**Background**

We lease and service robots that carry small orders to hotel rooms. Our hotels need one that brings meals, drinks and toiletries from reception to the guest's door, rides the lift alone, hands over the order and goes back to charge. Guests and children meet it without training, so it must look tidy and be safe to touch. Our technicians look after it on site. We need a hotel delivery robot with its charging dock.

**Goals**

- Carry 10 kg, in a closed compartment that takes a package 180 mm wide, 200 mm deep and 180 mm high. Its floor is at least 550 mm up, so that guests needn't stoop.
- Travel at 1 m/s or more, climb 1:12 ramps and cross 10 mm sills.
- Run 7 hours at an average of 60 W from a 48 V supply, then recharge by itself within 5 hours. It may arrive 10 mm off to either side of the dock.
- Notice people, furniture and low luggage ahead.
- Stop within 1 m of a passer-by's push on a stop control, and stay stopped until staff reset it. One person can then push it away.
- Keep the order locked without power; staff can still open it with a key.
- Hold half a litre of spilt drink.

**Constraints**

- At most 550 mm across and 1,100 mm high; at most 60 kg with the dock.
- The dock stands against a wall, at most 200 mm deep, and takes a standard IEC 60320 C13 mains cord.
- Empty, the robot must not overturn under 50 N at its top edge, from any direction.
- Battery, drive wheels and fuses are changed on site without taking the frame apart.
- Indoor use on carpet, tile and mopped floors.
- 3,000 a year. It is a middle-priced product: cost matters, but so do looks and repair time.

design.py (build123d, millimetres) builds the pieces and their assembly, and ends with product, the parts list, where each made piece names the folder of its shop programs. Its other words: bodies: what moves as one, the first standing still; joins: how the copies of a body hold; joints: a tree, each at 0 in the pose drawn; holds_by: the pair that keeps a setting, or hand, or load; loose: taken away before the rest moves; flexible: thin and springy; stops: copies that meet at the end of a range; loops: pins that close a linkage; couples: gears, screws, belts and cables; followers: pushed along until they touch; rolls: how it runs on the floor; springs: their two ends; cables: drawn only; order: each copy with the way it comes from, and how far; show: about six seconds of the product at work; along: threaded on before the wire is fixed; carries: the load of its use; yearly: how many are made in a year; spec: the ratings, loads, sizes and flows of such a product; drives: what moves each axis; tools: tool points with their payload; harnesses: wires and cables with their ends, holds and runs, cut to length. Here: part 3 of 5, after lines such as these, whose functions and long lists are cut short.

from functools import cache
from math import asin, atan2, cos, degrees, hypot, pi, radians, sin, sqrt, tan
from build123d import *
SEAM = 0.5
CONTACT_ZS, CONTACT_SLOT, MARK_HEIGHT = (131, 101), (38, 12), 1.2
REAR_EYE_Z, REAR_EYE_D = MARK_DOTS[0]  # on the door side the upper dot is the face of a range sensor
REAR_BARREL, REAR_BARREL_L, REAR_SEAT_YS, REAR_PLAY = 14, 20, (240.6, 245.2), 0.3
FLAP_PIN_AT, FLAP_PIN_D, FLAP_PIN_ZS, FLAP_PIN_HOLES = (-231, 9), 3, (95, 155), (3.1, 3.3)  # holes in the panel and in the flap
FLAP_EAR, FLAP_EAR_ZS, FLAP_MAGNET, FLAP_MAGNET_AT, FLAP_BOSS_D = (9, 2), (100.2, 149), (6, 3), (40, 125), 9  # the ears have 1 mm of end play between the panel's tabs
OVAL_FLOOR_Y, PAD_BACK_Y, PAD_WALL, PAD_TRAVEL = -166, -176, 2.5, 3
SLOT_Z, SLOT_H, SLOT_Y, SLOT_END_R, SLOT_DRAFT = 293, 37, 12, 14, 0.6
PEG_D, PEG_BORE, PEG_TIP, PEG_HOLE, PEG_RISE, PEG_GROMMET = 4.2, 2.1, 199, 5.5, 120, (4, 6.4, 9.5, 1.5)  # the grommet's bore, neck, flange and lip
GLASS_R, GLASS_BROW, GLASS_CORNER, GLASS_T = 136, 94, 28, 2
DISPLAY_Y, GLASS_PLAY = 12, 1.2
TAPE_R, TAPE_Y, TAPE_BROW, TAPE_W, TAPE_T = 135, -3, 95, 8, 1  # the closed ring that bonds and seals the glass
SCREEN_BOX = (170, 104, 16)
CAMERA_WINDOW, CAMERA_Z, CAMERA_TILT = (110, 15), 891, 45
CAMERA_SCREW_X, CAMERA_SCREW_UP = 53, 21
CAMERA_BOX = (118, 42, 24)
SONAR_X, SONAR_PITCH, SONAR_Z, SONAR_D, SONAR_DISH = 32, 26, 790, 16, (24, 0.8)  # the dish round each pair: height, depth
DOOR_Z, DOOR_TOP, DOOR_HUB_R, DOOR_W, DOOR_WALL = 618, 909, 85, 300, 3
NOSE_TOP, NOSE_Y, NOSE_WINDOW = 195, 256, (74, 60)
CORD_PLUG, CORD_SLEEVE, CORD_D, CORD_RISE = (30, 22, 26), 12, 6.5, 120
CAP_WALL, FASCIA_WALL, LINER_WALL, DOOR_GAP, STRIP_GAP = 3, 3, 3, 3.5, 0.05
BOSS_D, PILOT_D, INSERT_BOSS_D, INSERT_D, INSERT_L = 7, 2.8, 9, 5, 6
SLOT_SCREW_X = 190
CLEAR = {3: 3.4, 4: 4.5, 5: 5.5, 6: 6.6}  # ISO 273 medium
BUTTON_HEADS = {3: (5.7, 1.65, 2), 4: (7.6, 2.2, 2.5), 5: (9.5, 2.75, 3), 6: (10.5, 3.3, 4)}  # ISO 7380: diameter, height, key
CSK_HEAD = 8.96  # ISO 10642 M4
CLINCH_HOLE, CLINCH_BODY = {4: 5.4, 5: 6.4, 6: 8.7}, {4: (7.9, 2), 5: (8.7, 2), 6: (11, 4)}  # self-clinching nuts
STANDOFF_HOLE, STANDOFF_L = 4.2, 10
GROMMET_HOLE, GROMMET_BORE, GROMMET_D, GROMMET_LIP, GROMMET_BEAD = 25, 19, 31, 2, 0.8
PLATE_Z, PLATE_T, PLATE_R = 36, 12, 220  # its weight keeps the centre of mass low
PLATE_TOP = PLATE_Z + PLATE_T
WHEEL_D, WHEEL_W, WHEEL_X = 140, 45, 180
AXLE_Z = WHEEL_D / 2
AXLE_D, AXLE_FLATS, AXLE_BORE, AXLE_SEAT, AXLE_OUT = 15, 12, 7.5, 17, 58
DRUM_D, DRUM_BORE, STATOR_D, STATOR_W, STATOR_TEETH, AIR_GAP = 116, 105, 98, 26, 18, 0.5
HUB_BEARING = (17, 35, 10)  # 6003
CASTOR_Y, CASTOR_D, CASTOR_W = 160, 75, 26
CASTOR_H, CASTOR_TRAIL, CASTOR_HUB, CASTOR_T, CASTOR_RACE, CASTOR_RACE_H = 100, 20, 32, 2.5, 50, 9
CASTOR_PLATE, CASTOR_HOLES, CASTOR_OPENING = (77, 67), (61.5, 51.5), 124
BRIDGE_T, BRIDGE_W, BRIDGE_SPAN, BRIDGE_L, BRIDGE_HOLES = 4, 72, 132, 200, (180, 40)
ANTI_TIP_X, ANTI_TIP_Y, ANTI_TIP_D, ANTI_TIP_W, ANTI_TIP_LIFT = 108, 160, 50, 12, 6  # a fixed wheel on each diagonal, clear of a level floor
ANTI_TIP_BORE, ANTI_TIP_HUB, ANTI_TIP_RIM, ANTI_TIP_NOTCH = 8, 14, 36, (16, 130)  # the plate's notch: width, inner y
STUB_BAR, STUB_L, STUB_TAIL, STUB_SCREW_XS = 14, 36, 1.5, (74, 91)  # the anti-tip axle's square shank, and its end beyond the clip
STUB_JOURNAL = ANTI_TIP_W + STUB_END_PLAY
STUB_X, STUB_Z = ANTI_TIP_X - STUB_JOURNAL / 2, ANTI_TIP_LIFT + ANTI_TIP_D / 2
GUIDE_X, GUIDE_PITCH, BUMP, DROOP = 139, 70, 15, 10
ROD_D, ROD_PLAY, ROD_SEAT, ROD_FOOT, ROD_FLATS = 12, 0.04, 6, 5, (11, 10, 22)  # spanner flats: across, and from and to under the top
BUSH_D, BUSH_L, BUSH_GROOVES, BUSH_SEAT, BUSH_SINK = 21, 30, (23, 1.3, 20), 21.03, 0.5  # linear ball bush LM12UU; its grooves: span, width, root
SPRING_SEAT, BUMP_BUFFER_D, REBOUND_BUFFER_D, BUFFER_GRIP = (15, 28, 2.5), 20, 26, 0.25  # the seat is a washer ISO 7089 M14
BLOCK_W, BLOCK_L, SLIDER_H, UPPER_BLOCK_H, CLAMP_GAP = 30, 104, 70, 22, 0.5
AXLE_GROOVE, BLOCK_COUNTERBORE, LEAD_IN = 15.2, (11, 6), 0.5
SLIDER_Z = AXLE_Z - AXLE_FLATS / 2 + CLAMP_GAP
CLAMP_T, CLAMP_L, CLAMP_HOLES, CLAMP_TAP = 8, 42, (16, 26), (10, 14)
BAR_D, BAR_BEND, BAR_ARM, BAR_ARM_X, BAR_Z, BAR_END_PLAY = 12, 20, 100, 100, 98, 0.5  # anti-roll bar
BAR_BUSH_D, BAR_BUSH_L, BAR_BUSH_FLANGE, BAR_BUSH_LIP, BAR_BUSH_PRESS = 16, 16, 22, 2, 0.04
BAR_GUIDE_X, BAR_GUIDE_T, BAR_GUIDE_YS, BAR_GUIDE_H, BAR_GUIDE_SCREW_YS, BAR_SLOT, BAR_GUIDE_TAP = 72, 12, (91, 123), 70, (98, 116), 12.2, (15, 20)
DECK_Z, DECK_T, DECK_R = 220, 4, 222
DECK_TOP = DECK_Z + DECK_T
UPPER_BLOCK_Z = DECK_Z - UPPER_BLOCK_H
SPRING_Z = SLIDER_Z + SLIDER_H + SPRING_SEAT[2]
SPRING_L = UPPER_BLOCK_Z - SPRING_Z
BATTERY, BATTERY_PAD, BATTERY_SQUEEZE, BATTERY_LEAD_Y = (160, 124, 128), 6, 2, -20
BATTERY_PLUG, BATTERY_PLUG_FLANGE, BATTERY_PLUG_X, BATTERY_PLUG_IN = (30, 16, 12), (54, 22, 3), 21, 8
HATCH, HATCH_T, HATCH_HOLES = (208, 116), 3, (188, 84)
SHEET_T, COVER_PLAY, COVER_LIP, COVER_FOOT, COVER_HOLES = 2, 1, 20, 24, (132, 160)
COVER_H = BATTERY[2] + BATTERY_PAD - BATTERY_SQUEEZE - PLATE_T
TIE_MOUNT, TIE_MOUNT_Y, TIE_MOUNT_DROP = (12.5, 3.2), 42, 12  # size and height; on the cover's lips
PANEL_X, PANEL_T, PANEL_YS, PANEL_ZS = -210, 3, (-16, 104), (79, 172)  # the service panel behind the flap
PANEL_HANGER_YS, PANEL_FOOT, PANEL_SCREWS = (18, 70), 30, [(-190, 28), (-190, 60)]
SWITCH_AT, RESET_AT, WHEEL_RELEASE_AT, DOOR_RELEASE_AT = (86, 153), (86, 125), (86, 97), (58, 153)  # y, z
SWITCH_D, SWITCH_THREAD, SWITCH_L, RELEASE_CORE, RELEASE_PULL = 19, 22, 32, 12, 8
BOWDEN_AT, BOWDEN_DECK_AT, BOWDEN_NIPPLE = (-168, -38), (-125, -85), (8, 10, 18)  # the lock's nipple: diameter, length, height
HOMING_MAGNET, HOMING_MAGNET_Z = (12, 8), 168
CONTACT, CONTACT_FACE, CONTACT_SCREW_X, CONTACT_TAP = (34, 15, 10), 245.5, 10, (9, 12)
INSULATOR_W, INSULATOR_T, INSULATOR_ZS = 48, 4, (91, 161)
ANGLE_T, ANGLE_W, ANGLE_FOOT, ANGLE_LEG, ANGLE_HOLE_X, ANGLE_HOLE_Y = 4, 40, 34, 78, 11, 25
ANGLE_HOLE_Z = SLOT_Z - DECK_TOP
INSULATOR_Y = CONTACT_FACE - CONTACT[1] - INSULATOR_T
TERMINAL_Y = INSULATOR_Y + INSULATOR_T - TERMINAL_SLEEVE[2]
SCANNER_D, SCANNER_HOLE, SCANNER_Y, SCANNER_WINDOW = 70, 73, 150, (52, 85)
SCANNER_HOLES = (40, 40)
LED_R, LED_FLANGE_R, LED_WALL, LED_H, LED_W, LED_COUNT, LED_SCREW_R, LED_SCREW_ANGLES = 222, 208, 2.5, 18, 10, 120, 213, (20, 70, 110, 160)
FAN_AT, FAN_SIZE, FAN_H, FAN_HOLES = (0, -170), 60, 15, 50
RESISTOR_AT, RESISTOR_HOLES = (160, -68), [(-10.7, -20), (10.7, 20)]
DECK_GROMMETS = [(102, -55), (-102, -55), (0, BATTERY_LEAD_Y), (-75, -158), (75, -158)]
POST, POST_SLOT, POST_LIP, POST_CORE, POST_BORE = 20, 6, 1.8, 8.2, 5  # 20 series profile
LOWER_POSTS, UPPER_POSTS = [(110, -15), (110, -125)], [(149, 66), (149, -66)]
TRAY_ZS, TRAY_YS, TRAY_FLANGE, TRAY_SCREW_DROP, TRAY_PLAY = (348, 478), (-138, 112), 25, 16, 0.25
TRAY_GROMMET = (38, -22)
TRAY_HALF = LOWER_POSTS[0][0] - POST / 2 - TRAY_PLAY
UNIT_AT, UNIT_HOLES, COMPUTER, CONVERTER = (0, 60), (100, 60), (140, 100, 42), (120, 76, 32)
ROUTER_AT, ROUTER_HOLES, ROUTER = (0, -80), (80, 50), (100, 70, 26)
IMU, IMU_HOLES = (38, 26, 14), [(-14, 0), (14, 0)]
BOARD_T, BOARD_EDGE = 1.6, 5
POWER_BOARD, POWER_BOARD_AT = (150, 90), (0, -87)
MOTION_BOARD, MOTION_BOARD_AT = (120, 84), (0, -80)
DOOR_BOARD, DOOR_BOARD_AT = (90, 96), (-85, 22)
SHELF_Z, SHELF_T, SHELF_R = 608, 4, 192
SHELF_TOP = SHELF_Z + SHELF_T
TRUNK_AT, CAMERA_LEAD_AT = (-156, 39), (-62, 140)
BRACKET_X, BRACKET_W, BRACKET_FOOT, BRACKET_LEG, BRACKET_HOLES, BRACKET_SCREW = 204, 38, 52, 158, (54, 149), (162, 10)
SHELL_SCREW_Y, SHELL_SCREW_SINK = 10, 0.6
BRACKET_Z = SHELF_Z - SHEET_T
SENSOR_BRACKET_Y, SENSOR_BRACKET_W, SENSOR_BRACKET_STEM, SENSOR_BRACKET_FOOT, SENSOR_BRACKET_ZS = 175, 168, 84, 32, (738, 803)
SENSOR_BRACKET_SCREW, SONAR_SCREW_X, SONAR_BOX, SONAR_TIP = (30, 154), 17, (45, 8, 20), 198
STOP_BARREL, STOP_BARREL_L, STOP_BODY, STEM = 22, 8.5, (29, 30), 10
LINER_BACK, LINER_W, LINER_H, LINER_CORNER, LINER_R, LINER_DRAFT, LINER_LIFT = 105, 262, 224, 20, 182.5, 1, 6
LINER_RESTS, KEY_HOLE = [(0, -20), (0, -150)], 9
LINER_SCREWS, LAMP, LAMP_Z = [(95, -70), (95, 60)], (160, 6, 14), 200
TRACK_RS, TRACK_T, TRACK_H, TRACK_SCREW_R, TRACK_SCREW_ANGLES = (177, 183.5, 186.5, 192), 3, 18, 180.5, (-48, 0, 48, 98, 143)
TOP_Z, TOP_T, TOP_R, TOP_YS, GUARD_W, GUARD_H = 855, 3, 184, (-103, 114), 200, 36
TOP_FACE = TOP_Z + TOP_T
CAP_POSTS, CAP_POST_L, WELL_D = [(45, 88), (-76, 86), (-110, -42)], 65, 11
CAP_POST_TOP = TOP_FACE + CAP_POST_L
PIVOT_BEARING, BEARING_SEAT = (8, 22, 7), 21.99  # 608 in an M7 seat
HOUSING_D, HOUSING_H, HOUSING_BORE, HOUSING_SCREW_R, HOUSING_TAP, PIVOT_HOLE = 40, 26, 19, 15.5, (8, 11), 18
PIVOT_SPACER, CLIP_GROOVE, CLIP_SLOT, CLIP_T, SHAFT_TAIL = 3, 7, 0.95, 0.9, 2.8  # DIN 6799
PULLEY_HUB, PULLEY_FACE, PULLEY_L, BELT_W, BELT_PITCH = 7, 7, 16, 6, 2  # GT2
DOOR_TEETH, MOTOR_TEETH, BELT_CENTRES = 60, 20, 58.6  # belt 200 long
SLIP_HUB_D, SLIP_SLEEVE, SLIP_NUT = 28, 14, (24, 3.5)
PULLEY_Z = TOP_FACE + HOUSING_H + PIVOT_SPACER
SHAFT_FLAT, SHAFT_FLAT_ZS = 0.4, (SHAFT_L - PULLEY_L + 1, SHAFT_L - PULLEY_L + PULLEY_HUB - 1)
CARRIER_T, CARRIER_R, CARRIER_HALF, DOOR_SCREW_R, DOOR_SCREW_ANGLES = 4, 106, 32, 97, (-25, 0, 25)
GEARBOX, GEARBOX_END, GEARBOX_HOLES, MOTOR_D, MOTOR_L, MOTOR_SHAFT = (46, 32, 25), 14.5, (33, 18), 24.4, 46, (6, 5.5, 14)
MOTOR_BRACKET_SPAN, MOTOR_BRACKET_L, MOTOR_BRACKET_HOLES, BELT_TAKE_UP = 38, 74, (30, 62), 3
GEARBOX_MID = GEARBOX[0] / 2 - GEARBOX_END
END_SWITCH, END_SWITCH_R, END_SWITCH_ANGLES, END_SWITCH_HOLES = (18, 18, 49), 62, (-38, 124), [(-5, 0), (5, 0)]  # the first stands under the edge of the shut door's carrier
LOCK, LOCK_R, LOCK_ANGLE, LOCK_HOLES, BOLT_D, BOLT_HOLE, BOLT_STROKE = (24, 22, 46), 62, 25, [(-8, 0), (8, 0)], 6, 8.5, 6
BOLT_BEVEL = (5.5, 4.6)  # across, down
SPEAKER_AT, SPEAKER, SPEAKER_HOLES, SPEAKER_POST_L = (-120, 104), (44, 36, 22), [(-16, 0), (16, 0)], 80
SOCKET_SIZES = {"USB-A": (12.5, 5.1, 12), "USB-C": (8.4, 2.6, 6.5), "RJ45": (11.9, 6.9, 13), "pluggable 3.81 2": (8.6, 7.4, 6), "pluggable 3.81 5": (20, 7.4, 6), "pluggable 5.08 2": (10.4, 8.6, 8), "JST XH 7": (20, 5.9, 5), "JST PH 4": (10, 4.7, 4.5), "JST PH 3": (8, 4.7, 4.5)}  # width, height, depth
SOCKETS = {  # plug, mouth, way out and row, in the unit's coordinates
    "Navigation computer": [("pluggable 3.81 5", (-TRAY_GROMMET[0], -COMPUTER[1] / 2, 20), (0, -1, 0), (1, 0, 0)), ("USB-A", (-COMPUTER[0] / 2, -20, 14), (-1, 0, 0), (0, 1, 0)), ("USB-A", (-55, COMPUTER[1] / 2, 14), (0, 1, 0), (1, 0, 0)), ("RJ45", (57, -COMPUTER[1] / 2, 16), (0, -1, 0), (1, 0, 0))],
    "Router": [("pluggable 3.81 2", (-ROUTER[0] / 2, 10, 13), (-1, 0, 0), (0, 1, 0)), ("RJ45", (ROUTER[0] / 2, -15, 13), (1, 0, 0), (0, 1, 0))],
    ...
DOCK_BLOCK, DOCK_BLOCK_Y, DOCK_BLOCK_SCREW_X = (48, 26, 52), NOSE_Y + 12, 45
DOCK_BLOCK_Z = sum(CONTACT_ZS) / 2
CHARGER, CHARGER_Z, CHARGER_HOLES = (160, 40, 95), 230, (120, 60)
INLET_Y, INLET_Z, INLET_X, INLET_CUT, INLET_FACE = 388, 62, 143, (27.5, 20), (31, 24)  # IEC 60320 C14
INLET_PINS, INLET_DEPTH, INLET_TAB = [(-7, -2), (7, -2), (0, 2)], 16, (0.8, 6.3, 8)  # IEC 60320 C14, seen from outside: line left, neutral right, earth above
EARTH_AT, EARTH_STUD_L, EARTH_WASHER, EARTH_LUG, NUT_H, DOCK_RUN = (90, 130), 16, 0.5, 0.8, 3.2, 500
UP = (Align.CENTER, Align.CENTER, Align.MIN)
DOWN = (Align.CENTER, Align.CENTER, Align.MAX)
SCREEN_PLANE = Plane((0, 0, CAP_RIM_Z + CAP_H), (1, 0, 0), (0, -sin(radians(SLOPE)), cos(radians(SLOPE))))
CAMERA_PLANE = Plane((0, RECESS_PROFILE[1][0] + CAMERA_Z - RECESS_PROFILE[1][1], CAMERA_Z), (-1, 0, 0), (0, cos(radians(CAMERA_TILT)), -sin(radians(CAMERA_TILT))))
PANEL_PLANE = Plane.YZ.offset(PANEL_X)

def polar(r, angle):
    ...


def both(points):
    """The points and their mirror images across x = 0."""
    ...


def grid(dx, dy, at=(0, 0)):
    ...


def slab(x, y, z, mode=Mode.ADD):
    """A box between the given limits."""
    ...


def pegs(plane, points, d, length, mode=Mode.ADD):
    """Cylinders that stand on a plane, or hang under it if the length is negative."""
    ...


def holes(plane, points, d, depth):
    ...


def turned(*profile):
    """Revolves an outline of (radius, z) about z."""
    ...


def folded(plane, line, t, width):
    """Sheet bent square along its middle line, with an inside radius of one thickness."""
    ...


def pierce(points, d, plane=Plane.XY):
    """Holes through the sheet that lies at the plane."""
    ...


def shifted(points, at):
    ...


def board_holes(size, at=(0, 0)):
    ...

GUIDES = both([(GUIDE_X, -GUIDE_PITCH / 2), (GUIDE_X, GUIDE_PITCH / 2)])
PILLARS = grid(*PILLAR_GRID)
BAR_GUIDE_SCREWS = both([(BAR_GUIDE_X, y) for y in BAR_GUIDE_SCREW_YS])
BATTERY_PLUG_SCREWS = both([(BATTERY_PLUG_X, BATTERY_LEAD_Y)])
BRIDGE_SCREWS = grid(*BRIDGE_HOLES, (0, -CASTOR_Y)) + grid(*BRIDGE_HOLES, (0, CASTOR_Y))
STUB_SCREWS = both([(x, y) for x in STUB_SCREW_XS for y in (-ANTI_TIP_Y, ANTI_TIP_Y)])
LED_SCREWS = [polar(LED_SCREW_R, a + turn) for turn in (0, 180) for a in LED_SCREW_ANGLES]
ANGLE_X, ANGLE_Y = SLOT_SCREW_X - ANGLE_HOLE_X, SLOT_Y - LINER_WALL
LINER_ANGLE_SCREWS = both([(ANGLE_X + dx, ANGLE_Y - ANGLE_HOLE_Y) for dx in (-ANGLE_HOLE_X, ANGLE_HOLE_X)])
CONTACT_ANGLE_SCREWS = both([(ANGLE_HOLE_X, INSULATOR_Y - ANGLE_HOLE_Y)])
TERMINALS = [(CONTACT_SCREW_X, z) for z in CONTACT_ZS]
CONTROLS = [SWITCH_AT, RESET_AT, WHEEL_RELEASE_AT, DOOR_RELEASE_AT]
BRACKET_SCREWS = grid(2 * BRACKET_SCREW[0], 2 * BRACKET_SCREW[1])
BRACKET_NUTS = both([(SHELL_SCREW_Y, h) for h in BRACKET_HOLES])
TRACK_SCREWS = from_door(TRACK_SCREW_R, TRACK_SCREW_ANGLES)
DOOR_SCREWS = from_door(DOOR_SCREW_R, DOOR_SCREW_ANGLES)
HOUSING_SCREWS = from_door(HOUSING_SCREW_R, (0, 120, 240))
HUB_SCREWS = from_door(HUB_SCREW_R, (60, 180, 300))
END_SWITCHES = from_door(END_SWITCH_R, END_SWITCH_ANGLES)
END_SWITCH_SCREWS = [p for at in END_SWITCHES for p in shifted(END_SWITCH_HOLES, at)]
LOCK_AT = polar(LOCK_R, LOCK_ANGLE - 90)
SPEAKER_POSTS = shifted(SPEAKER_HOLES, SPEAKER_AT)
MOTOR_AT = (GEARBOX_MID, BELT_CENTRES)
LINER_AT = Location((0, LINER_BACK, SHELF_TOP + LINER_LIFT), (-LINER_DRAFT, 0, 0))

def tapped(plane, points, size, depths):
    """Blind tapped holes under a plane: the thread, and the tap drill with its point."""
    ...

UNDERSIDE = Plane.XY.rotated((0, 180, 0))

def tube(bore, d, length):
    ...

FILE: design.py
def make_hub_motor_rotor():
    half, seat, magnets = WHEEL_W / 2, HUB_BEARING[1] / 2, STATOR_D / 2 + AIR_GAP
    with BuildPart() as rotor:
        turned((0, -half), (DRUM_D / 2, -half), (DRUM_D / 2, half - 4), (DRUM_BORE / 2, half - 4), (DRUM_BORE / 2, STATOR_W / 2), (magnets, STATOR_W / 2), (magnets, -STATOR_W / 2), (DRUM_BORE / 2, -STATOR_W / 2), (DRUM_BORE / 2, 4 - half), (seat + 4, 4 - half), (seat + 4, 13 - half), (seat, 13 - half), (seat, 3 - half), (seat - 3, 3 - half), (seat - 3, 2 - half), (0, 2 - half))
    return rotor.part


def make_hub_motor_cover():
    half, seat = WHEEL_W / 2, HUB_BEARING[1] / 2
    with BuildPart() as cover:
        turned((AXLE_SEAT / 2 + 0.5, half), (DRUM_D / 2, half), (DRUM_D / 2, half - 4), (seat + 4, half - 4), (seat + 4, half - 13), (seat, half - 13), (seat, half - 3), (AXLE_SEAT / 2 + 0.5, half - 3))
        pegs(Plane.XY.offset(half), [polar((DRUM_D + DRUM_BORE) / 4, a) for a in range(30, 360, 60)], 5, 1.5)
    return cover.part


def make_hub_motor_bearing():
    return tube(HUB_BEARING[0] + 0.06, *HUB_BEARING[1:])


def make_tyre():
    with BuildPart() as tyre:
        Cylinder(WHEEL_D / 2, WHEEL_W)
        fillet(tyre.edges().filter_by(GeomType.CIRCLE), 7)
        Hole(DRUM_D / 2)
    return tyre.part


def make_guide_bush():
    """Its rows of balls are left off"""
    span, width, root = BUSH_GROOVES
    with BuildPart() as bush:
        Cylinder(BUSH_D / 2, BUSH_L, align=UP)
        chamfer(bush.edges().filter_by(GeomType.CIRCLE), 0.02 * BUSH_D)
        with Locations((0, 0, (BUSH_L - span) / 2), (0, 0, (BUSH_L + span) / 2 - width)):
            Cylinder(BUSH_D, width, align=UP, mode=Mode.SUBTRACT)
            Cylinder(root / 2, width, align=UP)
        for end in (UNDERSIDE, Plane.XY.offset(BUSH_L)):  # the end seals lie a little inside the sleeve
            holes(end, [(0, 0)], 0.6 * BUSH_D + 0.4 * ROD_D, -0.03 * BUSH_D)
        Hole((ROD_D + ROD_PLAY) / 2)
    return bush.part


def make_bar_bush():
    with BuildPart() as bush:
        Cylinder(BAR_BUSH_FLANGE / 2, BAR_BUSH_LIP, align=UP)
        Cylinder((BAR_BUSH_D + BAR_BUSH_PRESS) / 2, BAR_BUSH_L - 1, align=DOWN)
        Hole(BAR_SLOT / 2)
    return bush.part


def make_rebound_buffer():
    return tube(ROD_D - BUFFER_GRIP, REBOUND_BUFFER_D, SLIDER_Z - DROOP - PLATE_TOP)


def make_bump_buffer():
    return tube(ROD_D - BUFFER_GRIP, BUMP_BUFFER_D, SPRING_L - BUMP)


CASTOR_AXLE = Location((0, -CASTOR_TRAIL, CASTOR_D / 2 - CASTOR_H), (0, 90, 0))


def make_castor_plate():
    under_fork = 2 * CASTOR_T + CASTOR_RACE_H + 0.2
    with BuildPart() as plate:
        with BuildSketch():
            RectangleRounded(*CASTOR_PLATE, 6)
        extrude(amount=-CASTOR_T)
        pierce(grid(*CASTOR_HOLES), CLEAR[6])
        turned((0, -CASTOR_T), (18, -CASTOR_T), (23, -CASTOR_T - 4.4), (5, -CASTOR_T - 4.4), (5, -under_fork), (7.5, -under_fork), (5, -under_fork - 2.4), (0, -under_fork - 2.4))  # upper race and king pin
    return plate.part


def make_castor_fork():
    top, axle = -CASTOR_T - CASTOR_RACE_H, CASTOR_AXLE.position.Z
    with BuildPart() as fork:
        leg, crown = (CASTOR_HUB + CASTOR_T) / 2, top - CASTOR_T / 2
        folded(Plane.XZ, [(-leg, -CASTOR_H), (-leg, crown), (leg, crown), (leg, -CASTOR_H)], CASTOR_T, 2 * CASTOR_D)
        with BuildSketch(Plane.YZ) as side:
            Polygon((CASTOR_RACE / 2, 0), (-CASTOR_RACE / 2, 0), (-CASTOR_RACE / 2, top - 8), (-CASTOR_TRAIL - 13, axle - 10), (5 - CASTOR_TRAIL, axle - 10), (CASTOR_RACE / 2, top - 8), align=None)
            fillet(side.vertices().group_by(Axis.Y)[0], 8)
        extrude(amount=CASTOR_D, both=True, mode=Mode.INTERSECT)
        turned((0, top), (CASTOR_RACE / 2 - 0.5, top), (23, top + CASTOR_RACE_H / 2), (0, top + CASTOR_RACE_H / 2))  # lower race
        pierce([(0, 0)], 10.2, Plane.XY.offset(top))
        with Locations(CASTOR_AXLE):
            Cylinder(4, CASTOR_HUB + 2 * CASTOR_T)
        for way in (1, -1):  # bolt head and nut
            with BuildSketch(Plane(CASTOR_AXLE).offset(way * (CASTOR_HUB / 2 + CASTOR_T))):
                RegularPolygon(6.5, 6, major_radius=False)
            extrude(amount=5 * way)
    return fork.part

def make_castor_wheel():
    with BuildPart() as wheel:
        Cylinder(CASTOR_D / 2, CASTOR_W)
        fillet(wheel.edges().filter_by(GeomType.CIRCLE), 4)
        with Locations((0, 0, CASTOR_W / 2), (0, 0, -CASTOR_W / 2)):
            Cylinder(CASTOR_D / 3, CASTOR_W / 2, mode=Mode.SUBTRACT)
        Cylinder(9, CASTOR_HUB - 0.4)
        Hole(4.1)
    return wheel.part


def make_anti_tip_wheel():
    """Tread, centre and ball bearing are drawn as one"""
    with BuildPart() as wheel:
        Cylinder(ANTI_TIP_D / 2, ANTI_TIP_W)
        fillet(wheel.edges().filter_by(GeomType.CIRCLE), 2)
        with Locations((0, 0, ANTI_TIP_W / 2), (0, 0, -ANTI_TIP_W / 2)):
            Cylinder(ANTI_TIP_RIM / 2, ANTI_TIP_W / 3, mode=Mode.SUBTRACT)
        Cylinder(ANTI_TIP_HUB / 2, ANTI_TIP_W)
        Hole(ANTI_TIP_BORE / 2)
    return wheel.part


def sockets(unit):
    for plug, mouth, out, row in SOCKETS.get(unit, ()):
        with Locations(Plane(mouth, row, out)):
            Box(*SOCKET_SIZES[plug], align=DOWN, mode=Mode.SUBTRACT)


def case(size, corner, screws=(), thread=3, fins=0, name=None):
    """The case of a bought unit, standing on z = 0, with tapped holes in its underside."""
    with BuildPart() as unit:
        with BuildSketch():
            RectangleRounded(*size[:2], corner)
        extrude(amount=size[2])
        if screws:
            holes(Plane.XY, screws, thread, 2 * thread)
        if fins:
            with Locations((0, 0, size[2])):
                with GridLocations((size[0] - 12) / fins, 0, fins, 1):
                    Box(5, size[1], 14, mode=Mode.SUBTRACT)
        sockets(name)
    return unit.part


def make_battery():
    with BuildPart() as pack:
        add(case(BATTERY, 6))
        with Locations((0, BATTERY_LEAD_Y, BATTERY[2])):  # its socket
            Box(BATTERY_PLUG[0] + 0.2, BATTERY_PLUG[1] + 0.2, BATTERY_PLUG_IN + 1, align=DOWN, mode=Mode.SUBTRACT)
    return pack.part


def make_battery_plug():
    """Stands on the battery cover; the pack is pushed up onto its nose, which floats in the flange"""
    with BuildPart() as connector:
        Box(*BATTERY_PLUG[:2], SHEET_T + BATTERY_PAD - BATTERY_SQUEEZE + BATTERY_PLUG_IN, align=DOWN)
        chamfer(connector.edges().group_by(Axis.Z)[0], 2.5)
        add(case(BATTERY_PLUG_FLANGE, 3))
        add(case(BATTERY_PLUG, 3))
        pierce(both([(BATTERY_PLUG_X, 0)]), CLEAR[3])
    return connector.part


def make_battery_pad():
    """At its free thickness; the battery squeezes it by a third."""
    with BuildPart() as pad:
        Box(BATTERY[0] - 20, BATTERY[1] - 20, BATTERY_PAD, align=UP)
        with Locations((0, BATTERY_LEAD_Y)):
            Box(*BATTERY_PLUG_FLANGE[:2], BATTERY_PAD, align=UP, mode=Mode.SUBTRACT)
    return pad.part


def make_charge_contact():
    with BuildPart() as contact:
        Box(CONTACT[0], CONTACT[2], CONTACT[1], align=DOWN)
        tapped(Plane.XY, both([(CONTACT_SCREW_X, 0)]), 4, CONTACT_TAP)
    return contact.part


def make_power_switch():
    with BuildPart() as switch:
        turned((0, -2), (10, -2), (11, 0), (SWITCH_D / 2, 0), (SWITCH_D / 2, SWITCH_THREAD), (8, SWITCH_THREAD), (8, SWITCH_L), (0, SWITCH_L))
    return switch.part


def make_door_release():
    """The key frees its core, which is drawn out by the key and pulls the Bowden cable of the door lock."""
    with BuildPart() as barrel:
        add(make_power_switch())
        holes(Plane.XY.offset(SWITCH_THREAD), [(0, 0)], RELEASE_CORE + 0.1, -SWITCH_L)
        with Locations((0, 0, SWITCH_THREAD)):
            Box(RELEASE_CORE + 4.1, 4.1, 4 + RELEASE_PULL, align=DOWN, mode=Mode.SUBTRACT)
    return barrel.part


def make_door_release_core():
    """Its wafers are left off"""
    with BuildPart() as core:
        with Locations((0, 0, SWITCH_THREAD)):
            Cylinder(RELEASE_CORE / 2, SWITCH_THREAD + 2, align=DOWN)
            Box(RELEASE_CORE + 4, 4, 4, align=DOWN)
        Box(2, 7, SWITCH_THREAD, mode=Mode.SUBTRACT)  # keyway
    return core.part


def make_rear_sensor():
    with BuildPart() as sensor:
        Cylinder(REAR_EYE_D / 2, MARK_HEIGHT, align=DOWN)
        chamfer(sensor.edges().sort_by(Axis.Z)[0], LEAD_IN)
        Cylinder(REAR_BARREL / 2, REAR_BARREL_L, align=UP)
        sockets("Rear sensor")
    return sensor.part


def make_tie_mount():
    size, height = TIE_MOUNT
    with BuildPart() as mount:
        add(case((size, size, 1), 1))
        Box(size / 2, size / 2, height, align=UP)
        slab((-size, size), (-1.6, 1.6), (1, height - 1), Mode.SUBTRACT)
    return mount.part


def magnet(d, length):
    with BuildPart() as disc:
        Cylinder(d / 2, length, align=UP)
        chamfer(disc.edges().filter_by(GeomType.CIRCLE), 0.2)
    return disc.part


def hex_nut(d, height=3):
    with BuildPart() as nut:
        with BuildSketch():
            RegularPolygon(d / 2 + 1.5, 6, major_radius=False)
            Circle(d / 2, mode=Mode.SUBTRACT)
        extrude(amount=height)
    return nut.part


def make_stop_switch():
    """Stands on the back of the panel, with its barrel toward +z."""
    with BuildPart() as switch:
        Cylinder(STOP_BODY[0] / 2, STOP_BODY[1], align=DOWN)
        Cylinder(STOP_BARREL / 2, STOP_BARREL_L, align=UP)
        with Locations((0, 0, -10 - PAD_TRAVEL)):
            Box(STEM + 4.1, STEM + 4.1, 2 + PAD_TRAVEL, align=UP, mode=Mode.SUBTRACT)
            Box(STEM + 0.1, STEM + 0.1, 30, align=UP, mode=Mode.SUBTRACT)
    return switch.part


def make_stop_plunger():
    with BuildPart() as plunger:
        with Locations((0, 0, -10)):
            Box(STEM + 4, STEM + 4, 2, align=UP)
            Box(STEM, STEM, 10 + STOP_BARREL_L + PAD_TRAVEL, align=UP)
        chamfer(plunger.edges().group_by(Axis.Z)[-1], LEAD_IN)
    return plunger.part


def make_laser_scanner():
    with BuildPart() as scanner:
        Cylinder(SCANNER_D / 2, SCANNER_WINDOW[0], align=UP)
        holes(Plane.XY, grid(*SCANNER_HOLES), 3, 6)
    return scanner.part


def make_scanner_window():
    with BuildPart() as window:
        Cone(SCANNER_D / 2, SCANNER_D / 2 - 1, SCANNER_WINDOW[1] - SCANNER_WINDOW[0], align=UP)
        fillet(window.edges().sort_by(Axis.Z)[-1], 2)
    return window.part


def make_led_strip():
    with BuildPart() as strip:
        turned((LED_R - 0.02, 0), (LED_R + 0.6, 0), (LED_R + 0.6, LED_W), (LED_R - 0.13, LED_W))
        with Locations((0, 0, LED_W / 2)):
            with PolarLocations(LED_R + 1.2, LED_COUNT, 180 / LED_COUNT):
                Box(1.8, 5, 5)
    return strip.part


def make_fan():
    with BuildPart() as fan:
        add(case((FAN_SIZE, FAN_SIZE, FAN_H), 4))
        Hole(FAN_SIZE / 2 - 1.5)
        Cylinder(12, FAN_H - 1, align=UP)
        with PolarLocations(20, 4):
            Box(20, 3, 2, align=UP)
        with Locations((0, 0, FAN_H / 2 + 0.5)):
            with PolarLocations(18.5, 7):
                Box(16, 13, 1, rotation=(40, 0, 0))
        holes(Plane.XY, grid(FAN_HOLES, FAN_HOLES), CLEAR[3], FAN_H)
    return fan.part


def make_braking_resistor():
    with BuildPart() as resistor:
        Box(15, 50, 16, align=UP)
        Box(29, 50, 2, align=UP)
        pierce(RESISTOR_HOLES, CLEAR[3])
    return resistor.part


def make_navigation_computer():
    return case(COMPUTER, 5, grid(*UNIT_HOLES), 4, fins=14, name="Navigation computer")


def make_converter():
    return case(CONVERTER, 3, grid(*UNIT_HOLES), 4, fins=12, name="Converter")


def make_router():
    with BuildPart() as router:
        add(case(ROUTER, 4, grid(*ROUTER_HOLES), 4, name="Router"))
        with Locations((0, 10 - ROUTER[1] / 2, ROUTER[2])):
            with GridLocations(36, 0, 3, 1):  # aerials
                Cone(5, 3.5, 80, align=UP)
    return router.part


def make_inertial_unit():
    return case(IMU, 3, IMU_HOLES)


def make_end_switch():
    return case(END_SWITCH, 2, END_SWITCH_HOLES)


def make_door_lock():
    with BuildPart() as solenoid:
        add(case(LOCK, 2, LOCK_HOLES))
        pegs(Plane.YZ.offset(-LOCK[0] / 2), [(0, BOWDEN_NIPPLE[2])], BOWDEN_NIPPLE[0], -BOWDEN_NIPPLE[1])
        holes(Plane.XY.offset(10), [(0, 0)], BOLT_D + 0.1, LOCK[2])
        holes(Plane.XY.offset(10), [(0, 0)], BOLT_D + 3.1, 2 + BOLT_STROKE)
    return solenoid.part


def make_door_lock_bolt():
    """Sprung out, and flush with the top of the door carrier, which rides over its bevel as the door shuts."""
    low, r = 10 + BOLT_STROKE, BOLT_D / 2
    tip = DOOR_TOP + CARRIER_T - TOP_FACE
    with BuildPart() as bolt:
        turned((0, low), (r + 1.5, low), (r + 1.5, low + 2), (r, low + 2), (r, tip - LEAD_IN), (r - LEAD_IN, tip), (0, tip))
        with BuildSketch(Plane.XZ.rotated((0, 0, LOCK_ANGLE))):
            Polygon((r, tip), (r - BOLT_BEVEL[0], tip), (r, tip - BOLT_BEVEL[1]), align=None)
        extrude(amount=BOLT_D, both=True, mode=Mode.SUBTRACT)
    return bolt.part


def make_speaker():
    with BuildPart() as speaker:
        add(case(SPEAKER, 5, SPEAKER_HOLES, 4))
        with Locations((0, 0, SPEAKER[2])):
            Cone(6, 15, 4, align=DOWN, mode=Mode.SUBTRACT)
    return speaker.part


def make_depth_camera():
    with BuildPart() as camera:
        with BuildSketch():
            with Locations((0, 5)):
                RectangleRounded(*CAMERA_BOX[:2], 4)
        extrude(amount=-CAMERA_BOX[2])
        sockets("Depth camera")
        with BuildSketch():
            with Locations((0, -1.5)):
                SlotOverall(CAMERA_WINDOW[0] - 6, CAMERA_WINDOW[1] - 1)
        extrude(amount=FASCIA_WALL - 0.5)
        holes(Plane.XY.offset(FASCIA_WALL), [(-38, -1.5), (-10, -1.5), (14, -1.5), (38, -1.5)], 8, -1)
        holes(Plane.XY, both([(CAMERA_SCREW_X, CAMERA_SCREW_UP)]), 3, -6)
    return camera.part


def make_ultrasonic_sensor():
    eyes = both([(SONAR_PITCH / 2, 0)])
    with BuildPart() as sensor:
        add(case((SONAR_BOX[0], SONAR_BOX[2], SONAR_BOX[1]), 2, both([(SONAR_SCREW_X, 0)]), name="Ultrasonic sensor"))
        pegs(Plane.XY.offset(SONAR_BOX[1]), eyes, SONAR_D, SONAR_TIP - SENSOR_BRACKET_Y - SONAR_BOX[1])
        holes(Plane.XY.offset(SONAR_TIP - SENSOR_BRACKET_Y), eyes, SONAR_D - 4, -1)
    return sensor.part


def make_screen_computer():
    with BuildPart() as screen:
        with Locations((0, DISPLAY_Y, -GLASS_T)):
            Box(*SCREEN_BOX, align=DOWN)
        sockets("Screen computer")
    return screen.part


def make_compartment_lamp():
    return case((LAMP[0], LAMP[2], LAMP[1]), 4)


def make_door_gearbox():
    with BuildPart() as gearbox:
        with BuildSketch():
            with Locations((GEARBOX_MID, 0)):
                RectangleRounded(*GEARBOX[:2], 3)
        extrude(amount=-GEARBOX[2])
        Cylinder(5, 0.8, align=UP)
        Hole(MOTOR_SHAFT[0] / 2 + 0.05)
        holes(Plane.XY, grid(*GEARBOX_HOLES, (GEARBOX_MID, 0)), 3, -5)
    return gearbox.part


def make_door_motor():
    with BuildPart() as motor:
        pegs(Plane.YZ.offset(GEARBOX[0] - GEARBOX_END), [(0, -GEARBOX[2] / 2)], MOTOR_D, MOTOR_L)
        fillet(motor.faces().sort_by(Axis.X)[-1].edges(), 1.5)
    return motor.part


def make_door_motor_shaft():
    d, flat, out = MOTOR_SHAFT
    with BuildPart() as shaft:
        pegs(Plane.XY.offset(out), [(0, 0)], d, -out - GEARBOX[2])
        chamfer(shaft.edges().filter_by(GeomType.CIRCLE), 0.4)
        slab((-d, d / 2 - flat), (-d, d), (3, out), Mode.SUBTRACT)
    return shaft.part


def tooth_r(teeth):
    """Radius over the teeth of a GT2 pulley: the pitch line lies 0.254 further out."""
    return teeth * BELT_PITCH / (2 * pi) - 0.254


def pulley(teeth, bore, hub):
    with BuildPart() as wheel:
        Cylinder(hub / 2, PULLEY_HUB, align=UP)
        with Locations((0, 0, PULLEY_HUB), (0, 0, PULLEY_L - 1)):
            Cylinder(round(tooth_r(teeth)) + 2, 1, align=UP)
        with BuildSketch(Plane.XY.offset(PULLEY_HUB + 1)):
            Circle(tooth_r(teeth))
            with PolarLocations(tooth_r(teeth) - 0.15, teeth):
                Circle(0.6, mode=Mode.SUBTRACT)
        extrude(amount=PULLEY_FACE)
        Hole(bore / 2)
        holes(Plane.YZ, [(0, PULLEY_HUB / 2)], 3, -hub)
    return wheel.part


def make_slip_hub():
    """Grips the door pulley between its flange and a nut with a disc spring"""
    with BuildPart() as hub:
        Cylinder(SLIP_HUB_D / 2, PULLEY_HUB, align=UP)
        Cylinder(SLIP_SLEEVE / 2, PULLEY_L, align=UP)
        pegs(Plane.XY.offset(PULLEY_L - 0.5), [(0, 0)], SLIP_NUT[0], -SLIP_NUT[1])
        Hole(PIVOT_BEARING[0] / 2)
        holes(Plane.YZ, [(0, PULLEY_HUB / 2)], 3, -SLIP_HUB_D)
    return hub.part


def make_door_pulley():
    with BuildPart() as wheel:
        add(pulley(DOOR_TEETH, SLIP_SLEEVE, SLIP_HUB_D))
        split(bisect_by=Plane.XY.offset(PULLEY_HUB))
        holes(Plane.XY.offset(PULLEY_L), [(0, 0)], SLIP_HUB_D + 1, -SLIP_NUT[1] - 0.5)
    return wheel.part


def make_motor_pulley():
    return pulley(MOTOR_TEETH, MOTOR_SHAFT[0], 16)


def make_door_belt():
    """The back of the belt; its teeth are left off"""
    lean = degrees(asin((tooth_r(DOOR_TEETH) - tooth_r(MOTOR_TEETH)) / BELT_CENTRES))
    with BuildPart() as belt:
        with BuildSketch():
            for grow, mode in ((0.65, Mode.ADD), (0.02, Mode.SUBTRACT)):
                large = [polar(tooth_r(DOOR_TEETH) + grow, a) for a in (180 - lean, 270, lean)]
                small = shifted([polar(tooth_r(MOTOR_TEETH) + grow, a) for a in (lean, 90, 180 - lean)], (0, BELT_CENTRES))
                with BuildLine():
                    ThreePointArc(*large)
                    Line(large[2], small[0])
                    ThreePointArc(*small)
                    Line(small[2], large[0])
                make_face(mode=mode)
        extrude(amount=BELT_W / 2, both=True)
    return belt.part


def make_dock_contact_block():
    """Lies on its bosses at z = 0; the sprung pads point to -z."""
    with BuildPart() as block:
        Box(DOCK_BLOCK[0], DOCK_BLOCK[2], DOCK_BLOCK[1], align=UP)
        Box(2 * DOCK_BLOCK_SCREW_X + 12, 14, 2, align=UP)
        with BuildSketch(Plane.XY.offset(2)):  # the black face in the window of the nose
            RectangleRounded(NOSE_WINDOW[0] - 2 * SEAM, NOSE_WINDOW[1] - 2 * SEAM, 5 - SEAM)
        extrude(amount=NOSE_Y - DOCK_BLOCK_Y - 3)
        pierce(both([(DOCK_BLOCK_SCREW_X, 0)]), CLEAR[4] - 0.5)
        with Locations(*[(0, z - DOCK_BLOCK_Z) for z in CONTACT_ZS]):
            add(make_dock_contact(), rotation=(180, 0, 0), mode=Mode.SUBTRACT)
    return block.part


def make_dock_contact():
    with BuildPart() as pad:
        add(case((CONTACT[0], CONTACT[2] - 1, DOCK_BLOCK_Y - CONTACT_FACE), 3))
        pegs(Plane.XY, both([(CONTACT_SCREW_X, 0)]), 5, -14)  # guide pins with their heads
        pegs(Plane.XY.offset(-14), both([(CONTACT_SCREW_X, 0)]), 8, -2)
    return pad.part


def make_dock_charger():
    return case((CHARGER[0], CHARGER[2], CHARGER[1]), 3, grid(*CHARGER_HOLES), 4, fins=15)


def make_mains_inlet():
    with BuildPart() as inlet:
        with BuildSketch():
            RectangleRounded(*INLET_FACE, 2)
        extrude(amount=3)
        with BuildSketch():
            RectangleRounded(INLET_CUT[0] - 0.4, INLET_CUT[1] - 0.4, 2.3)
        extrude(amount=-INLET_DEPTH)
        with BuildSketch(Plane.XY.offset(3)) as mouth:
            Rectangle(24.6, 16.6)
            chamfer(mouth.vertices().group_by(Axis.Y)[-1], 5)
        extrude(amount=-16.5, mode=Mode.SUBTRACT)
        with Locations(*[(x, y, 2 - INLET_DEPTH) for x, y in INLET_PINS]):
            Box(2, 4, 15.5, align=UP)
        with Locations(*[(x, y, -INLET_DEPTH) for x, y in INLET_PINS]):
            Box(*INLET_TAB, align=DOWN)
        with BuildSketch(Plane.XZ):  # snaps that spring out behind the panel
            Polygon((INLET_CUT[0] / 2 - 0.5, -SHEET_T - 0.1), (INLET_CUT[0] / 2 - 0.5, -SHEET_T - 7), (INLET_CUT[0] / 2 + 1, -SHEET_T - 0.1), align=None)
            mirror(about=Plane.YZ)
        extrude(amount=4, both=True)
    return inlet.part


def make_cord_plug():
    """The moulded IEC 60320 C13 end of the mains cord, as it sits in the inlet."""
    with BuildPart() as connector:
        with BuildSketch(Plane.XY.offset(3)) as nose:
            Rectangle(24.4, 16.4)
            chamfer(nose.vertices().group_by(Axis.Y)[-1], 5)
        extrude(amount=-INLET_DEPTH)
        with Locations(*[(x, y, 2 - INLET_DEPTH) for x, y in INLET_PINS]):
            Box(1.94, 3.96, INLET_DEPTH, align=UP, mode=Mode.SUBTRACT)
        with Locations((0, 0, 3)):
            add(case(CORD_PLUG, 5))
        with Locations((0, 0, 3 + CORD_PLUG[2])):
            Cone(CORD_D, CORD_D / 2 + 1, CORD_SLEEVE, align=UP)
    return connector.part


# Standard parts


def key_socket(top, across_flats, depth):
    with BuildSketch(Plane.XY.offset(top)) as hexagon:
        RegularPolygon(across_flats / 2, 6, major_radius=False)
    extrude(hexagon.sketch, amount=-depth, mode=Mode.SUBTRACT)


@cache
def button_screw(d, length):
    head, height, key = BUTTON_HEADS[d]
    with BuildPart() as screw:
        turned((0, -length), (0.4 * d, -length), (d / 2, 0.1 * d - length), (d / 2, 0), (head / 2, 0), (head / 2, 0.2 * height), (0.39 * head, 0.66 * height), (0.23 * head, height), (0, height))
        key_socket(height, key, 0.6 * height)
    return screw.part


def shell_screw(length):
    with BuildPart() as screw:
        turned((0, -length), (1.6, -length), (2, 0.4 - length), (2, 2 - CSK_HEAD / 2), (CSK_HEAD / 2, 0), (0, 0))
        key_socket(0, 2.5, 1.8)
    return screw.part


@cache
def make_tapping_screw():
    with BuildPart() as screw:
        turned((0, -9.5), (0.35, -9.5), (1.75, -6.7), (1.75, 0), (3.3, 0), (3.3, 1.7), (2.25, 2.9), (0, 2.9))
        key_socket(2.9, 2.5, 1.5)
    return screw.part


def make_set_screw():
    with BuildPart() as screw:
        Cylinder(1.5, 5, align=DOWN)
        key_socket(0, 1.5, 2)
    return screw.part


@cache
def clinch_nut(d):
    shank, (body, height) = CLINCH_HOLE[d], CLINCH_BODY[d]
    with BuildPart() as nut:
        turned((d / 2, -0.9), (shank / 2, -0.9), (shank / 2, 0), (body / 2, 0), (body / 2, height), (d / 2, height))
    return nut.part


def hex_post(length, male):
    with BuildPart() as spacer:
        with BuildSketch():
            RegularPolygon(4, 6, major_radius=False)
        extrude(amount=length)
        holes(Plane.XY, [(0, 0)], 4, 8)
        pegs(Plane.XY.offset(length), [(0, 0)], 4, INSERT_L if male else -8, Mode.ADD if male else Mode.SUBTRACT)
    return spacer.part


def make_shaft_clip():
    with BuildPart() as clip:
        add(tube(CLIP_GROOVE, 14, CLIP_T))
        slab((0, 8), (-2.95, 2.95), (0, CLIP_T), Mode.SUBTRACT)
    return clip.part


def push_in_grommet(t, sizes=(GROMMET_BORE, GROMMET_HOLE, GROMMET_D)):
    """The panel lies under z = 0: a flange above, a tapered bead below."""
    bore, neck, flange = (d / 2 for d in sizes)
    with BuildPart() as ring:
        turned((bore, GROMMET_LIP), (flange, GROMMET_LIP), (flange, 0), (neck, 0), (neck, -t), (neck + GROMMET_BEAD, -t), (neck - GROMMET_BEAD, -t - GROMMET_LIP), (bore, -t - GROMMET_LIP))
        fillet(ring.edges().group_by(Axis.Z)[-1] + ring.edges().group_by(Axis.Z)[0], 0.4 * GROMMET_LIP)
    return ring.part


def make_peg_grommet():
    """The bracket lies under z = 0."""
    bore, neck, flange, lip = PEG_GROMMET
    with BuildPart() as ring:
        with Locations((0, 0, lip / 2), (0, 0, -SHEET_T - lip / 2)):
            Cylinder(flange / 2, lip)
        fillet(ring.edges().filter_by(GeomType.CIRCLE), 0.4 * lip)
        Cylinder(neck / 2, SHEET_T, align=DOWN)
        Hole(bore / 2)
    return ring.part


def make_dock_insert():
    with BuildPart() as insert:
        Cylinder(INSERT_D / 2, INSERT_L, align=DOWN)
        Hole(2)
    return insert.part


def make_dock_earth_stud():
    with BuildPart() as stud:
        Cylinder(2, EARTH_STUD_L, align=UP)
    return stud.part


def make_dock_foot():
    with BuildPart() as foot:
        Cylinder(5, 3, align=DOWN)
    return foot.part


# Where the copies stand. Of a pair, the first is on the right (+x).


def up(z, points=((0, 0),)):
    return [Location((x, y, z)) for x, y in points]


def down(z, points):
    return [Location((x, y, z), (0, 180, 0)) for x, y in points]


def doorward(y, points=((0, 0),)):
    """At (x, z) points of the upright plane at y, with the piece's z toward the door side."""
    return [Location((x, y, z), (90, 0, 0)) for x, z in points]


def dockward(y, points):
    return [Location((x, y, z), (-90, 0, 0)) for x, z in points]


def on_panel(*points):
    """At (y, z) points of the service panel's face, with the piece's z pointing inward."""
    return [PANEL_PLANE.location * Pos(*p) for p in points]


def turns(z, *angles):
    return [Location((0, 0, z), (0, 0, a)) for a in angles]


WHEELS = [Location((side * WHEEL_X, 0, AXLE_Z), (0, -90 * side, 0)) for side in (1, -1)]
SLIDERS, CASTORS = both([(GUIDE_X, 0)]), [(0, -CASTOR_Y), (0, CASTOR_Y)]
STUBS = [Plane((side * STUB_X, y, STUB_Z), (0, 0, -1), (side, 0, 0)).location for y in (-ANTI_TIP_Y, ANTI_TIP_Y) for side in (1, -1)]
CLAMP_Z, COVER_Z, GEARBOX_Z = AXLE_Z - AXLE_FLATS / 2 - CLAMP_T, PLATE_TOP + COVER_H, TOP_FACE + HOUSING_H
BOARDS = [(DECK_Z, POWER_BOARD, POWER_BOARD_AT), (TRAY_ZS[0], MOTION_BOARD, MOTION_BOARD_AT), (TOP_Z, DOOR_BOARD, DOOR_BOARD_AT)]

TRAY_SEATS = [Location((side * TRAY_HALF, y, z - TRAY_SCREW_DROP), (0, -90 * side, 0)) for z in TRAY_ZS for _, y in LOWER_POSTS for side in (1, -1)]
SHELL_BRACKETS = [at * Rot(flip, 0, 0) for flip in (0, 180) for at in turns(BRACKET_Z, 0, 180)]
SCREEN_AT = SCREEN_PLANE.offset(TAPE_T).location
INLET_AT = Plane((INLET_X, INLET_Y, INLET_Z), (0, 1, 0), (1, 0, 0)).location
LIP_X, TIE_MOUNT_Z = BATTERY[0] / 2 + COVER_PLAY + SHEET_T, COVER_Z - TIE_MOUNT_DROP

PLACES = {
    "Bottom plate": up(PLATE_Z),
    "Castor bridge": up(CASTOR_H, CASTORS),
    "Castor nut": up(CASTOR_H + BRIDGE_T, [p for at in CASTORS for p in grid(*CASTOR_HOLES, at)]),
    "Castor plate": up(CASTOR_H, CASTORS),
    "Castor fork": up(CASTOR_H, CASTORS),
    "Castor wheel": [at * CASTOR_AXLE for at in up(CASTOR_H, CASTORS)],
    "Castor screw": down(CASTOR_H - CASTOR_T, [p for at in CASTORS for p in grid(*CASTOR_HOLES, at)]),
    "Bridge screw": up(PLATE_TOP + BRIDGE_T, BRIDGE_SCREWS),
    "Anti-tip axle": STUBS,
    "Anti-tip wheel": [at * Pos(0, 0, STUB_JOURNAL / 2) for at in STUBS],
    "Anti-tip clip": [at * Pos(0, 0, STUB_JOURNAL) for at in STUBS],
    "Anti-tip screw": down(STUB_Z - STUB_BAR / 2, STUB_SCREWS),
    "Guide rod": up(PLATE_TOP - ROD_FOOT, GUIDES),
    "Pillar": up(PLATE_TOP, PILLARS),
    "Chassis screw": down(PLATE_Z, PILLARS),
    "Rebound buffer": up(PLATE_TOP, GUIDES),
    "Wheel slider": [at * Pos(GUIDE_X, 0) for at in turns(SLIDER_Z, 0, 180)],
    "Guide bush": down(SLIDER_Z + SLIDER_H - BUSH_SINK, GUIDES) + up(SLIDER_Z + BUSH_SINK, GUIDES),
    "Spring seat": up(SLIDER_Z + SLIDER_H, GUIDES),
    "Bar bush": [at * Location((GUIDE_X - BLOCK_W / 2, 0, 0), (0, -90, 0)) for at in turns(BAR_Z, 0, 180)],
    "Anti-roll bar": up(BAR_Z),
    "Bar guide": [Plane.YZ.offset(side * BAR_GUIDE_X - BAR_GUIDE_T / 2).location * Pos(0, PLATE_TOP) for side in (1, -1)],
    "Bar guide screw": down(PLATE_Z, BAR_GUIDE_SCREWS),
    "Hub motor axle": WHEELS,
    "Hub motor stator": WHEELS,
    "Hub motor winding": WHEELS,
    "Hub motor rotor": WHEELS,
    "Hub motor cover": WHEELS,
    "Hub motor bearing": [at * Pos(0, 0, z) for z in (3 - WHEEL_W / 2, WHEEL_W / 2 - 3 - HUB_BEARING[2]) for at in WHEELS],
    "Tyre": WHEELS,
    "Axle clamp": up(CLAMP_Z, SLIDERS),
    "Clamp screw": down(CLAMP_Z, both(grid(*CLAMP_HOLES, SLIDERS[0]))),
    "Bump buffer": up(SPRING_Z + BUMP, GUIDES),
    "Suspension spring": up(SPRING_Z, GUIDES),
    "Upper block": up(UPPER_BLOCK_Z, SLIDERS),
    "Rod screw": up(DECK_Z - BLOCK_COUNTERBORE[1], GUIDES) + down(PLATE_Z, GUIDES),
    "Battery hatch": up(PLATE_Z - HATCH_T),
    "Hatch screw": down(PLATE_Z - HATCH_T, grid(*HATCH_HOLES)),
    "Battery": up(PLATE_Z),
    "Battery pad": up(COVER_Z - BATTERY_PAD),
    "Battery cover": up(COVER_Z),
    "Battery plug": up(COVER_Z + SHEET_T, [(0, BATTERY_LEAD_Y)]),
    "Battery plug screw": up(COVER_Z + SHEET_T + BATTERY_PLUG_FLANGE[2], BATTERY_PLUG_SCREWS),
    "Cover screw": up(PLATE_TOP + SHEET_T, grid(*COVER_HOLES)),
    "Tie mount": [Location((side * LIP_X, y, TIE_MOUNT_Z), (0, 90 * side, 0)) for y in (-TIE_MOUNT_Y, TIE_MOUNT_Y) for side in (1, -1)],
    "Service panel": on_panel((0, 0)),
    "Panel screw": down(DECK_Z - PANEL_T, PANEL_SCREWS),
    "Power switch": on_panel(SWITCH_AT),
    "Reset button": on_panel(RESET_AT),
    "Wheel release button": on_panel(WHEEL_RELEASE_AT),
    "Door release": on_panel(DOOR_RELEASE_AT),
    "Door release core": on_panel(DOOR_RELEASE_AT),
    "Power switch nut": on_panel(*[(y, z, PANEL_T) for y, z in CONTROLS]),
    "Service flap": up(0),
    "Flap magnet": on_panel((*FLAP_MAGNET_AT, -FLAP_MAGNET[1])),
    "Flap pin": up(FLAP_PIN_ZS[0], [FLAP_PIN_AT]),
    "Deck": up(DECK_Z),
    "Deck screw": up(DECK_TOP, PILLARS + SLIDERS),
    "Deck grommet": up(DECK_TOP, DECK_GROMMETS) + up(SHELF_TOP, [TRUNK_AT, CAMERA_LEAD_AT]),
    "Angle bracket": up(DECK_TOP, both([(ANGLE_X, ANGLE_Y)])) + down(DECK_Z, [(0, INSULATOR_Y)]),
    "Angle screw": up(DECK_TOP + ANGLE_T, LINER_ANGLE_SCREWS) + down(DECK_Z - ANGLE_T, CONTACT_ANGLE_SCREWS),
    "Contact insulator": doorward(INSULATOR_Y + INSULATOR_T),
    "Insulator screw": dockward(INSULATOR_Y + INSULATOR_T, both([(ANGLE_HOLE_X, DECK_Z - ANGLE_HOLE_Z)])),
    "Charge contact": doorward(INSULATOR_Y + INSULATOR_T, [(0, z) for z in CONTACT_ZS]),
    "Contact screw": doorward(INSULATOR_Y, [(-CONTACT_SCREW_X, z) for z in CONTACT_ZS]),
    "Terminal sleeve": dockward(TERMINAL_Y, TERMINALS),
    "Terminal screw": doorward(TERMINAL_Y, TERMINALS),
    "Homing magnet": dockward(INSULATOR_Y, [(0, HOMING_MAGNET_Z)]),
    "Board standoff": [p for z, size, at in BOARDS for p in up(z, board_holes(size, at))],
    "Power board": up(DECK_Z + STANDOFF_L, [POWER_BOARD_AT]),
    "Motion board": up(TRAY_ZS[0] + STANDOFF_L, [MOTION_BOARD_AT]),
    "Door board": up(TOP_Z + STANDOFF_L, [DOOR_BOARD_AT]),
    "Board screw": [p for z, size, at in BOARDS for p in up(z + STANDOFF_L + BOARD_T, board_holes(size, at))],
    "Fan": up(DECK_TOP, [FAN_AT]),
    "Fan screw": up(DECK_TOP + FAN_H, grid(FAN_HOLES, FAN_HOLES, FAN_AT)),
    "Braking resistor": up(DECK_TOP, [RESISTOR_AT]),
    "Resistor screw": up(DECK_TOP + 2, shifted(RESISTOR_HOLES, RESISTOR_AT)),
    "Laser scanner": up(DECK_TOP, [(0, SCANNER_Y)]),
    "Scanner window": up(DECK_TOP + SCANNER_WINDOW[0], [(0, SCANNER_Y)]),
    "Scanner screw": down(DECK_Z, grid(*SCANNER_HOLES, (0, SCANNER_Y))),
    "LED carrier": turns(DECK_TOP, 0, 180),
    "LED carrier screw": up(DECK_TOP + LED_WALL, LED_SCREWS),
    "LED strip": up(DECK_TOP + 3),
    "Slot liner": up(0),
    "Slot screw": dockward(SLOT_Y, both([(SLOT_SCREW_X, SLOT_Z)])),
    "Lower post": up(DECK_TOP, both(LOWER_POSTS)),
    "Upper post": up(SHELF_TOP, both(UPPER_POSTS)),
    "Post screw": down(DECK_Z, both(LOWER_POSTS)) + up(SHELF_TOP, both(LOWER_POSTS)) + down(SHELF_Z, both(UPPER_POSTS)) + up(TOP_FACE, both(UPPER_POSTS)),
    "Board shelf": [Location((0, 0, z)) for z in TRAY_ZS],
    "Shelf grommet": [p for z in TRAY_ZS for p in up(z + SHEET_T, both([TRAY_GROMMET]))],
    "Shelf nut": [at * Pos(0, 0, SHEET_T) for at in TRAY_SEATS],
    "Shelf screw": [at * Location((0, 0, -POST - TRAY_PLAY), (180, 0, 0)) for at in TRAY_SEATS],
    "Converter": up(TRAY_ZS[0] + SHEET_T, [UNIT_AT]),
    "Inertial unit": up(TRAY_ZS[0] + SHEET_T),
    "Inertial unit screw": down(TRAY_ZS[0], IMU_HOLES),
    "Navigation computer": up(TRAY_ZS[1] + SHEET_T, [UNIT_AT]),
    "Router": up(TRAY_ZS[1] + SHEET_T, [ROUTER_AT]),
    "Unit screw": down(TRAY_ZS[0], grid(*UNIT_HOLES, UNIT_AT)) + down(TRAY_ZS[1], grid(*UNIT_HOLES, UNIT_AT) + grid(*ROUTER_HOLES, ROUTER_AT)),
    "Compartment shelf": up(SHELF_Z),
    "Grommet": up(TOP_FACE, [TRUNK_AT]),
    "Bowden grommet": up(DECK_TOP, [BOWDEN_DECK_AT]) + up(SHELF_TOP, [BOWDEN_AT]),
    "Top Bowden grommet": up(TOP_FACE, [BOWDEN_AT]),
    "Clinch nut": up(SHELF_TOP, BRACKET_SCREWS) + down(SHELF_Z, both(LINER_SCREWS)),
    "Shell bracket": SHELL_BRACKETS,
    "Shell nut": [at * Location((BRACKET_X - SHEET_T, y, h), (0, -90, 0)) for at in SHELL_BRACKETS for y, h in BRACKET_NUTS],
    "Peg grommet": [at * Location((BRACKET_X, y, h), (0, 90, 0)) for at in SHELL_BRACKETS for y, h in both([(SHELL_SCREW_Y, PEG_RISE)])],
    "Bracket screw": down(BRACKET_Z - SHEET_T, BRACKET_SCREWS),
    "Door track": up(SHELF_TOP),
    "Track screw": up(SHELF_TOP + TRACK_T, TRACK_SCREWS),
    "Liner spacer": up(SHELF_TOP, both(LINER_SCREWS)),
    "Liner rest": up(SHELF_TOP, LINER_RESTS),
    "Compartment liner": [LINER_AT],
    "Liner screw": up(SHELF_TOP + LINER_LIFT + LINER_WALL, both(LINER_SCREWS)),
    "Drip tray": up(SHELF_TOP + LINER_LIFT + LINER_WALL),
    "Compartment lamp": [LINER_AT * at for at in doorward(-LINER_WALL, [(0, LAMP_Z)])],
    "Top plate": up(TOP_Z),
    "Pivot housing": up(TOP_FACE),
    "Housing screw": down(TOP_Z, HOUSING_SCREWS),
    "Pivot bearing outer ring": up(TOP_FACE) + up(GEARBOX_Z - PIVOT_BEARING[2]),
    "Pivot bearing inner ring": up(TOP_FACE) + up(GEARBOX_Z - PIVOT_BEARING[2]),
    "Door shaft": up(TOP_FACE),
    "Pivot spacer": up(GEARBOX_Z),
    "Shaft clip": up(TOP_FACE - CLIP_T),
    "Slip hub": up(PULLEY_Z),
    "Door pulley": up(PULLEY_Z),
    "Motor pulley": up(PULLEY_Z, [(0, BELT_CENTRES)]),
    "Set screw": [Location((-flat - 5, y, PULLEY_Z + PULLEY_HUB / 2), (0, -90, 0)) for flat, y in ((PIVOT_BEARING[0] / 2 - SHAFT_FLAT, 0), (MOTOR_SHAFT[1] - MOTOR_SHAFT[0] / 2, BELT_CENTRES))],
    "Door belt": up(PULLEY_Z + PULLEY_HUB + 1 + PULLEY_FACE / 2),
    "Motor bracket": up(GEARBOX_Z, [MOTOR_AT]),
    "Motor bracket screw": up(TOP_FACE + SHEET_T, grid(*MOTOR_BRACKET_HOLES, MOTOR_AT)),
    "Door gearbox": up(GEARBOX_Z, [(0, BELT_CENTRES)]),
    "Door motor": up(GEARBOX_Z, [(0, BELT_CENTRES)]),
    "Door motor shaft": up(GEARBOX_Z, [(0, BELT_CENTRES)]),
    "Gearbox screw": up(GEARBOX_Z + SHEET_T, grid(*GEARBOX_HOLES, MOTOR_AT)),
    "End switch": up(TOP_FACE, END_SWITCHES),
    "Door lock": up(TOP_FACE, [LOCK_AT]),
    "Door lock bolt": up(TOP_FACE, [LOCK_AT]),
    "Speaker post": up(TOP_FACE, SPEAKER_POSTS),
    "Speaker screw": down(TOP_Z, SPEAKER_POSTS),
    "Speaker": up(TOP_FACE + SPEAKER_POST_L, [SPEAKER_AT]),
    "Top plate screw": down(TOP_Z, END_SWITCH_SCREWS + shifted(LOCK_HOLES, LOCK_AT)),
    "Cap post": up(TOP_FACE, CAP_POSTS),
    "Cap screw": down(TOP_Z, CAP_POSTS) + up(CAP_POST_TOP + CAP_WALL, CAP_POSTS),
    "Door": up(0),
    "Door carrier": up(DOOR_TOP),
    "Door screw": down(DOOR_TOP - DOOR_WALL, DOOR_SCREWS),
    "Hub screw": up(DOOR_TOP + CARRIER_T, HUB_SCREWS),
    "Sensor fascia": up(0),
    "Depth camera": [CAMERA_PLANE.offset(-FASCIA_WALL).location],
    "Camera screw": [CAMERA_PLANE.location * Pos(*p) for p in both([(CAMERA_SCREW_X, CAMERA_SCREW_UP)])],
    "Sensor bracket": up(SHELF_TOP, [(0, SENSOR_BRACKET_Y)]),
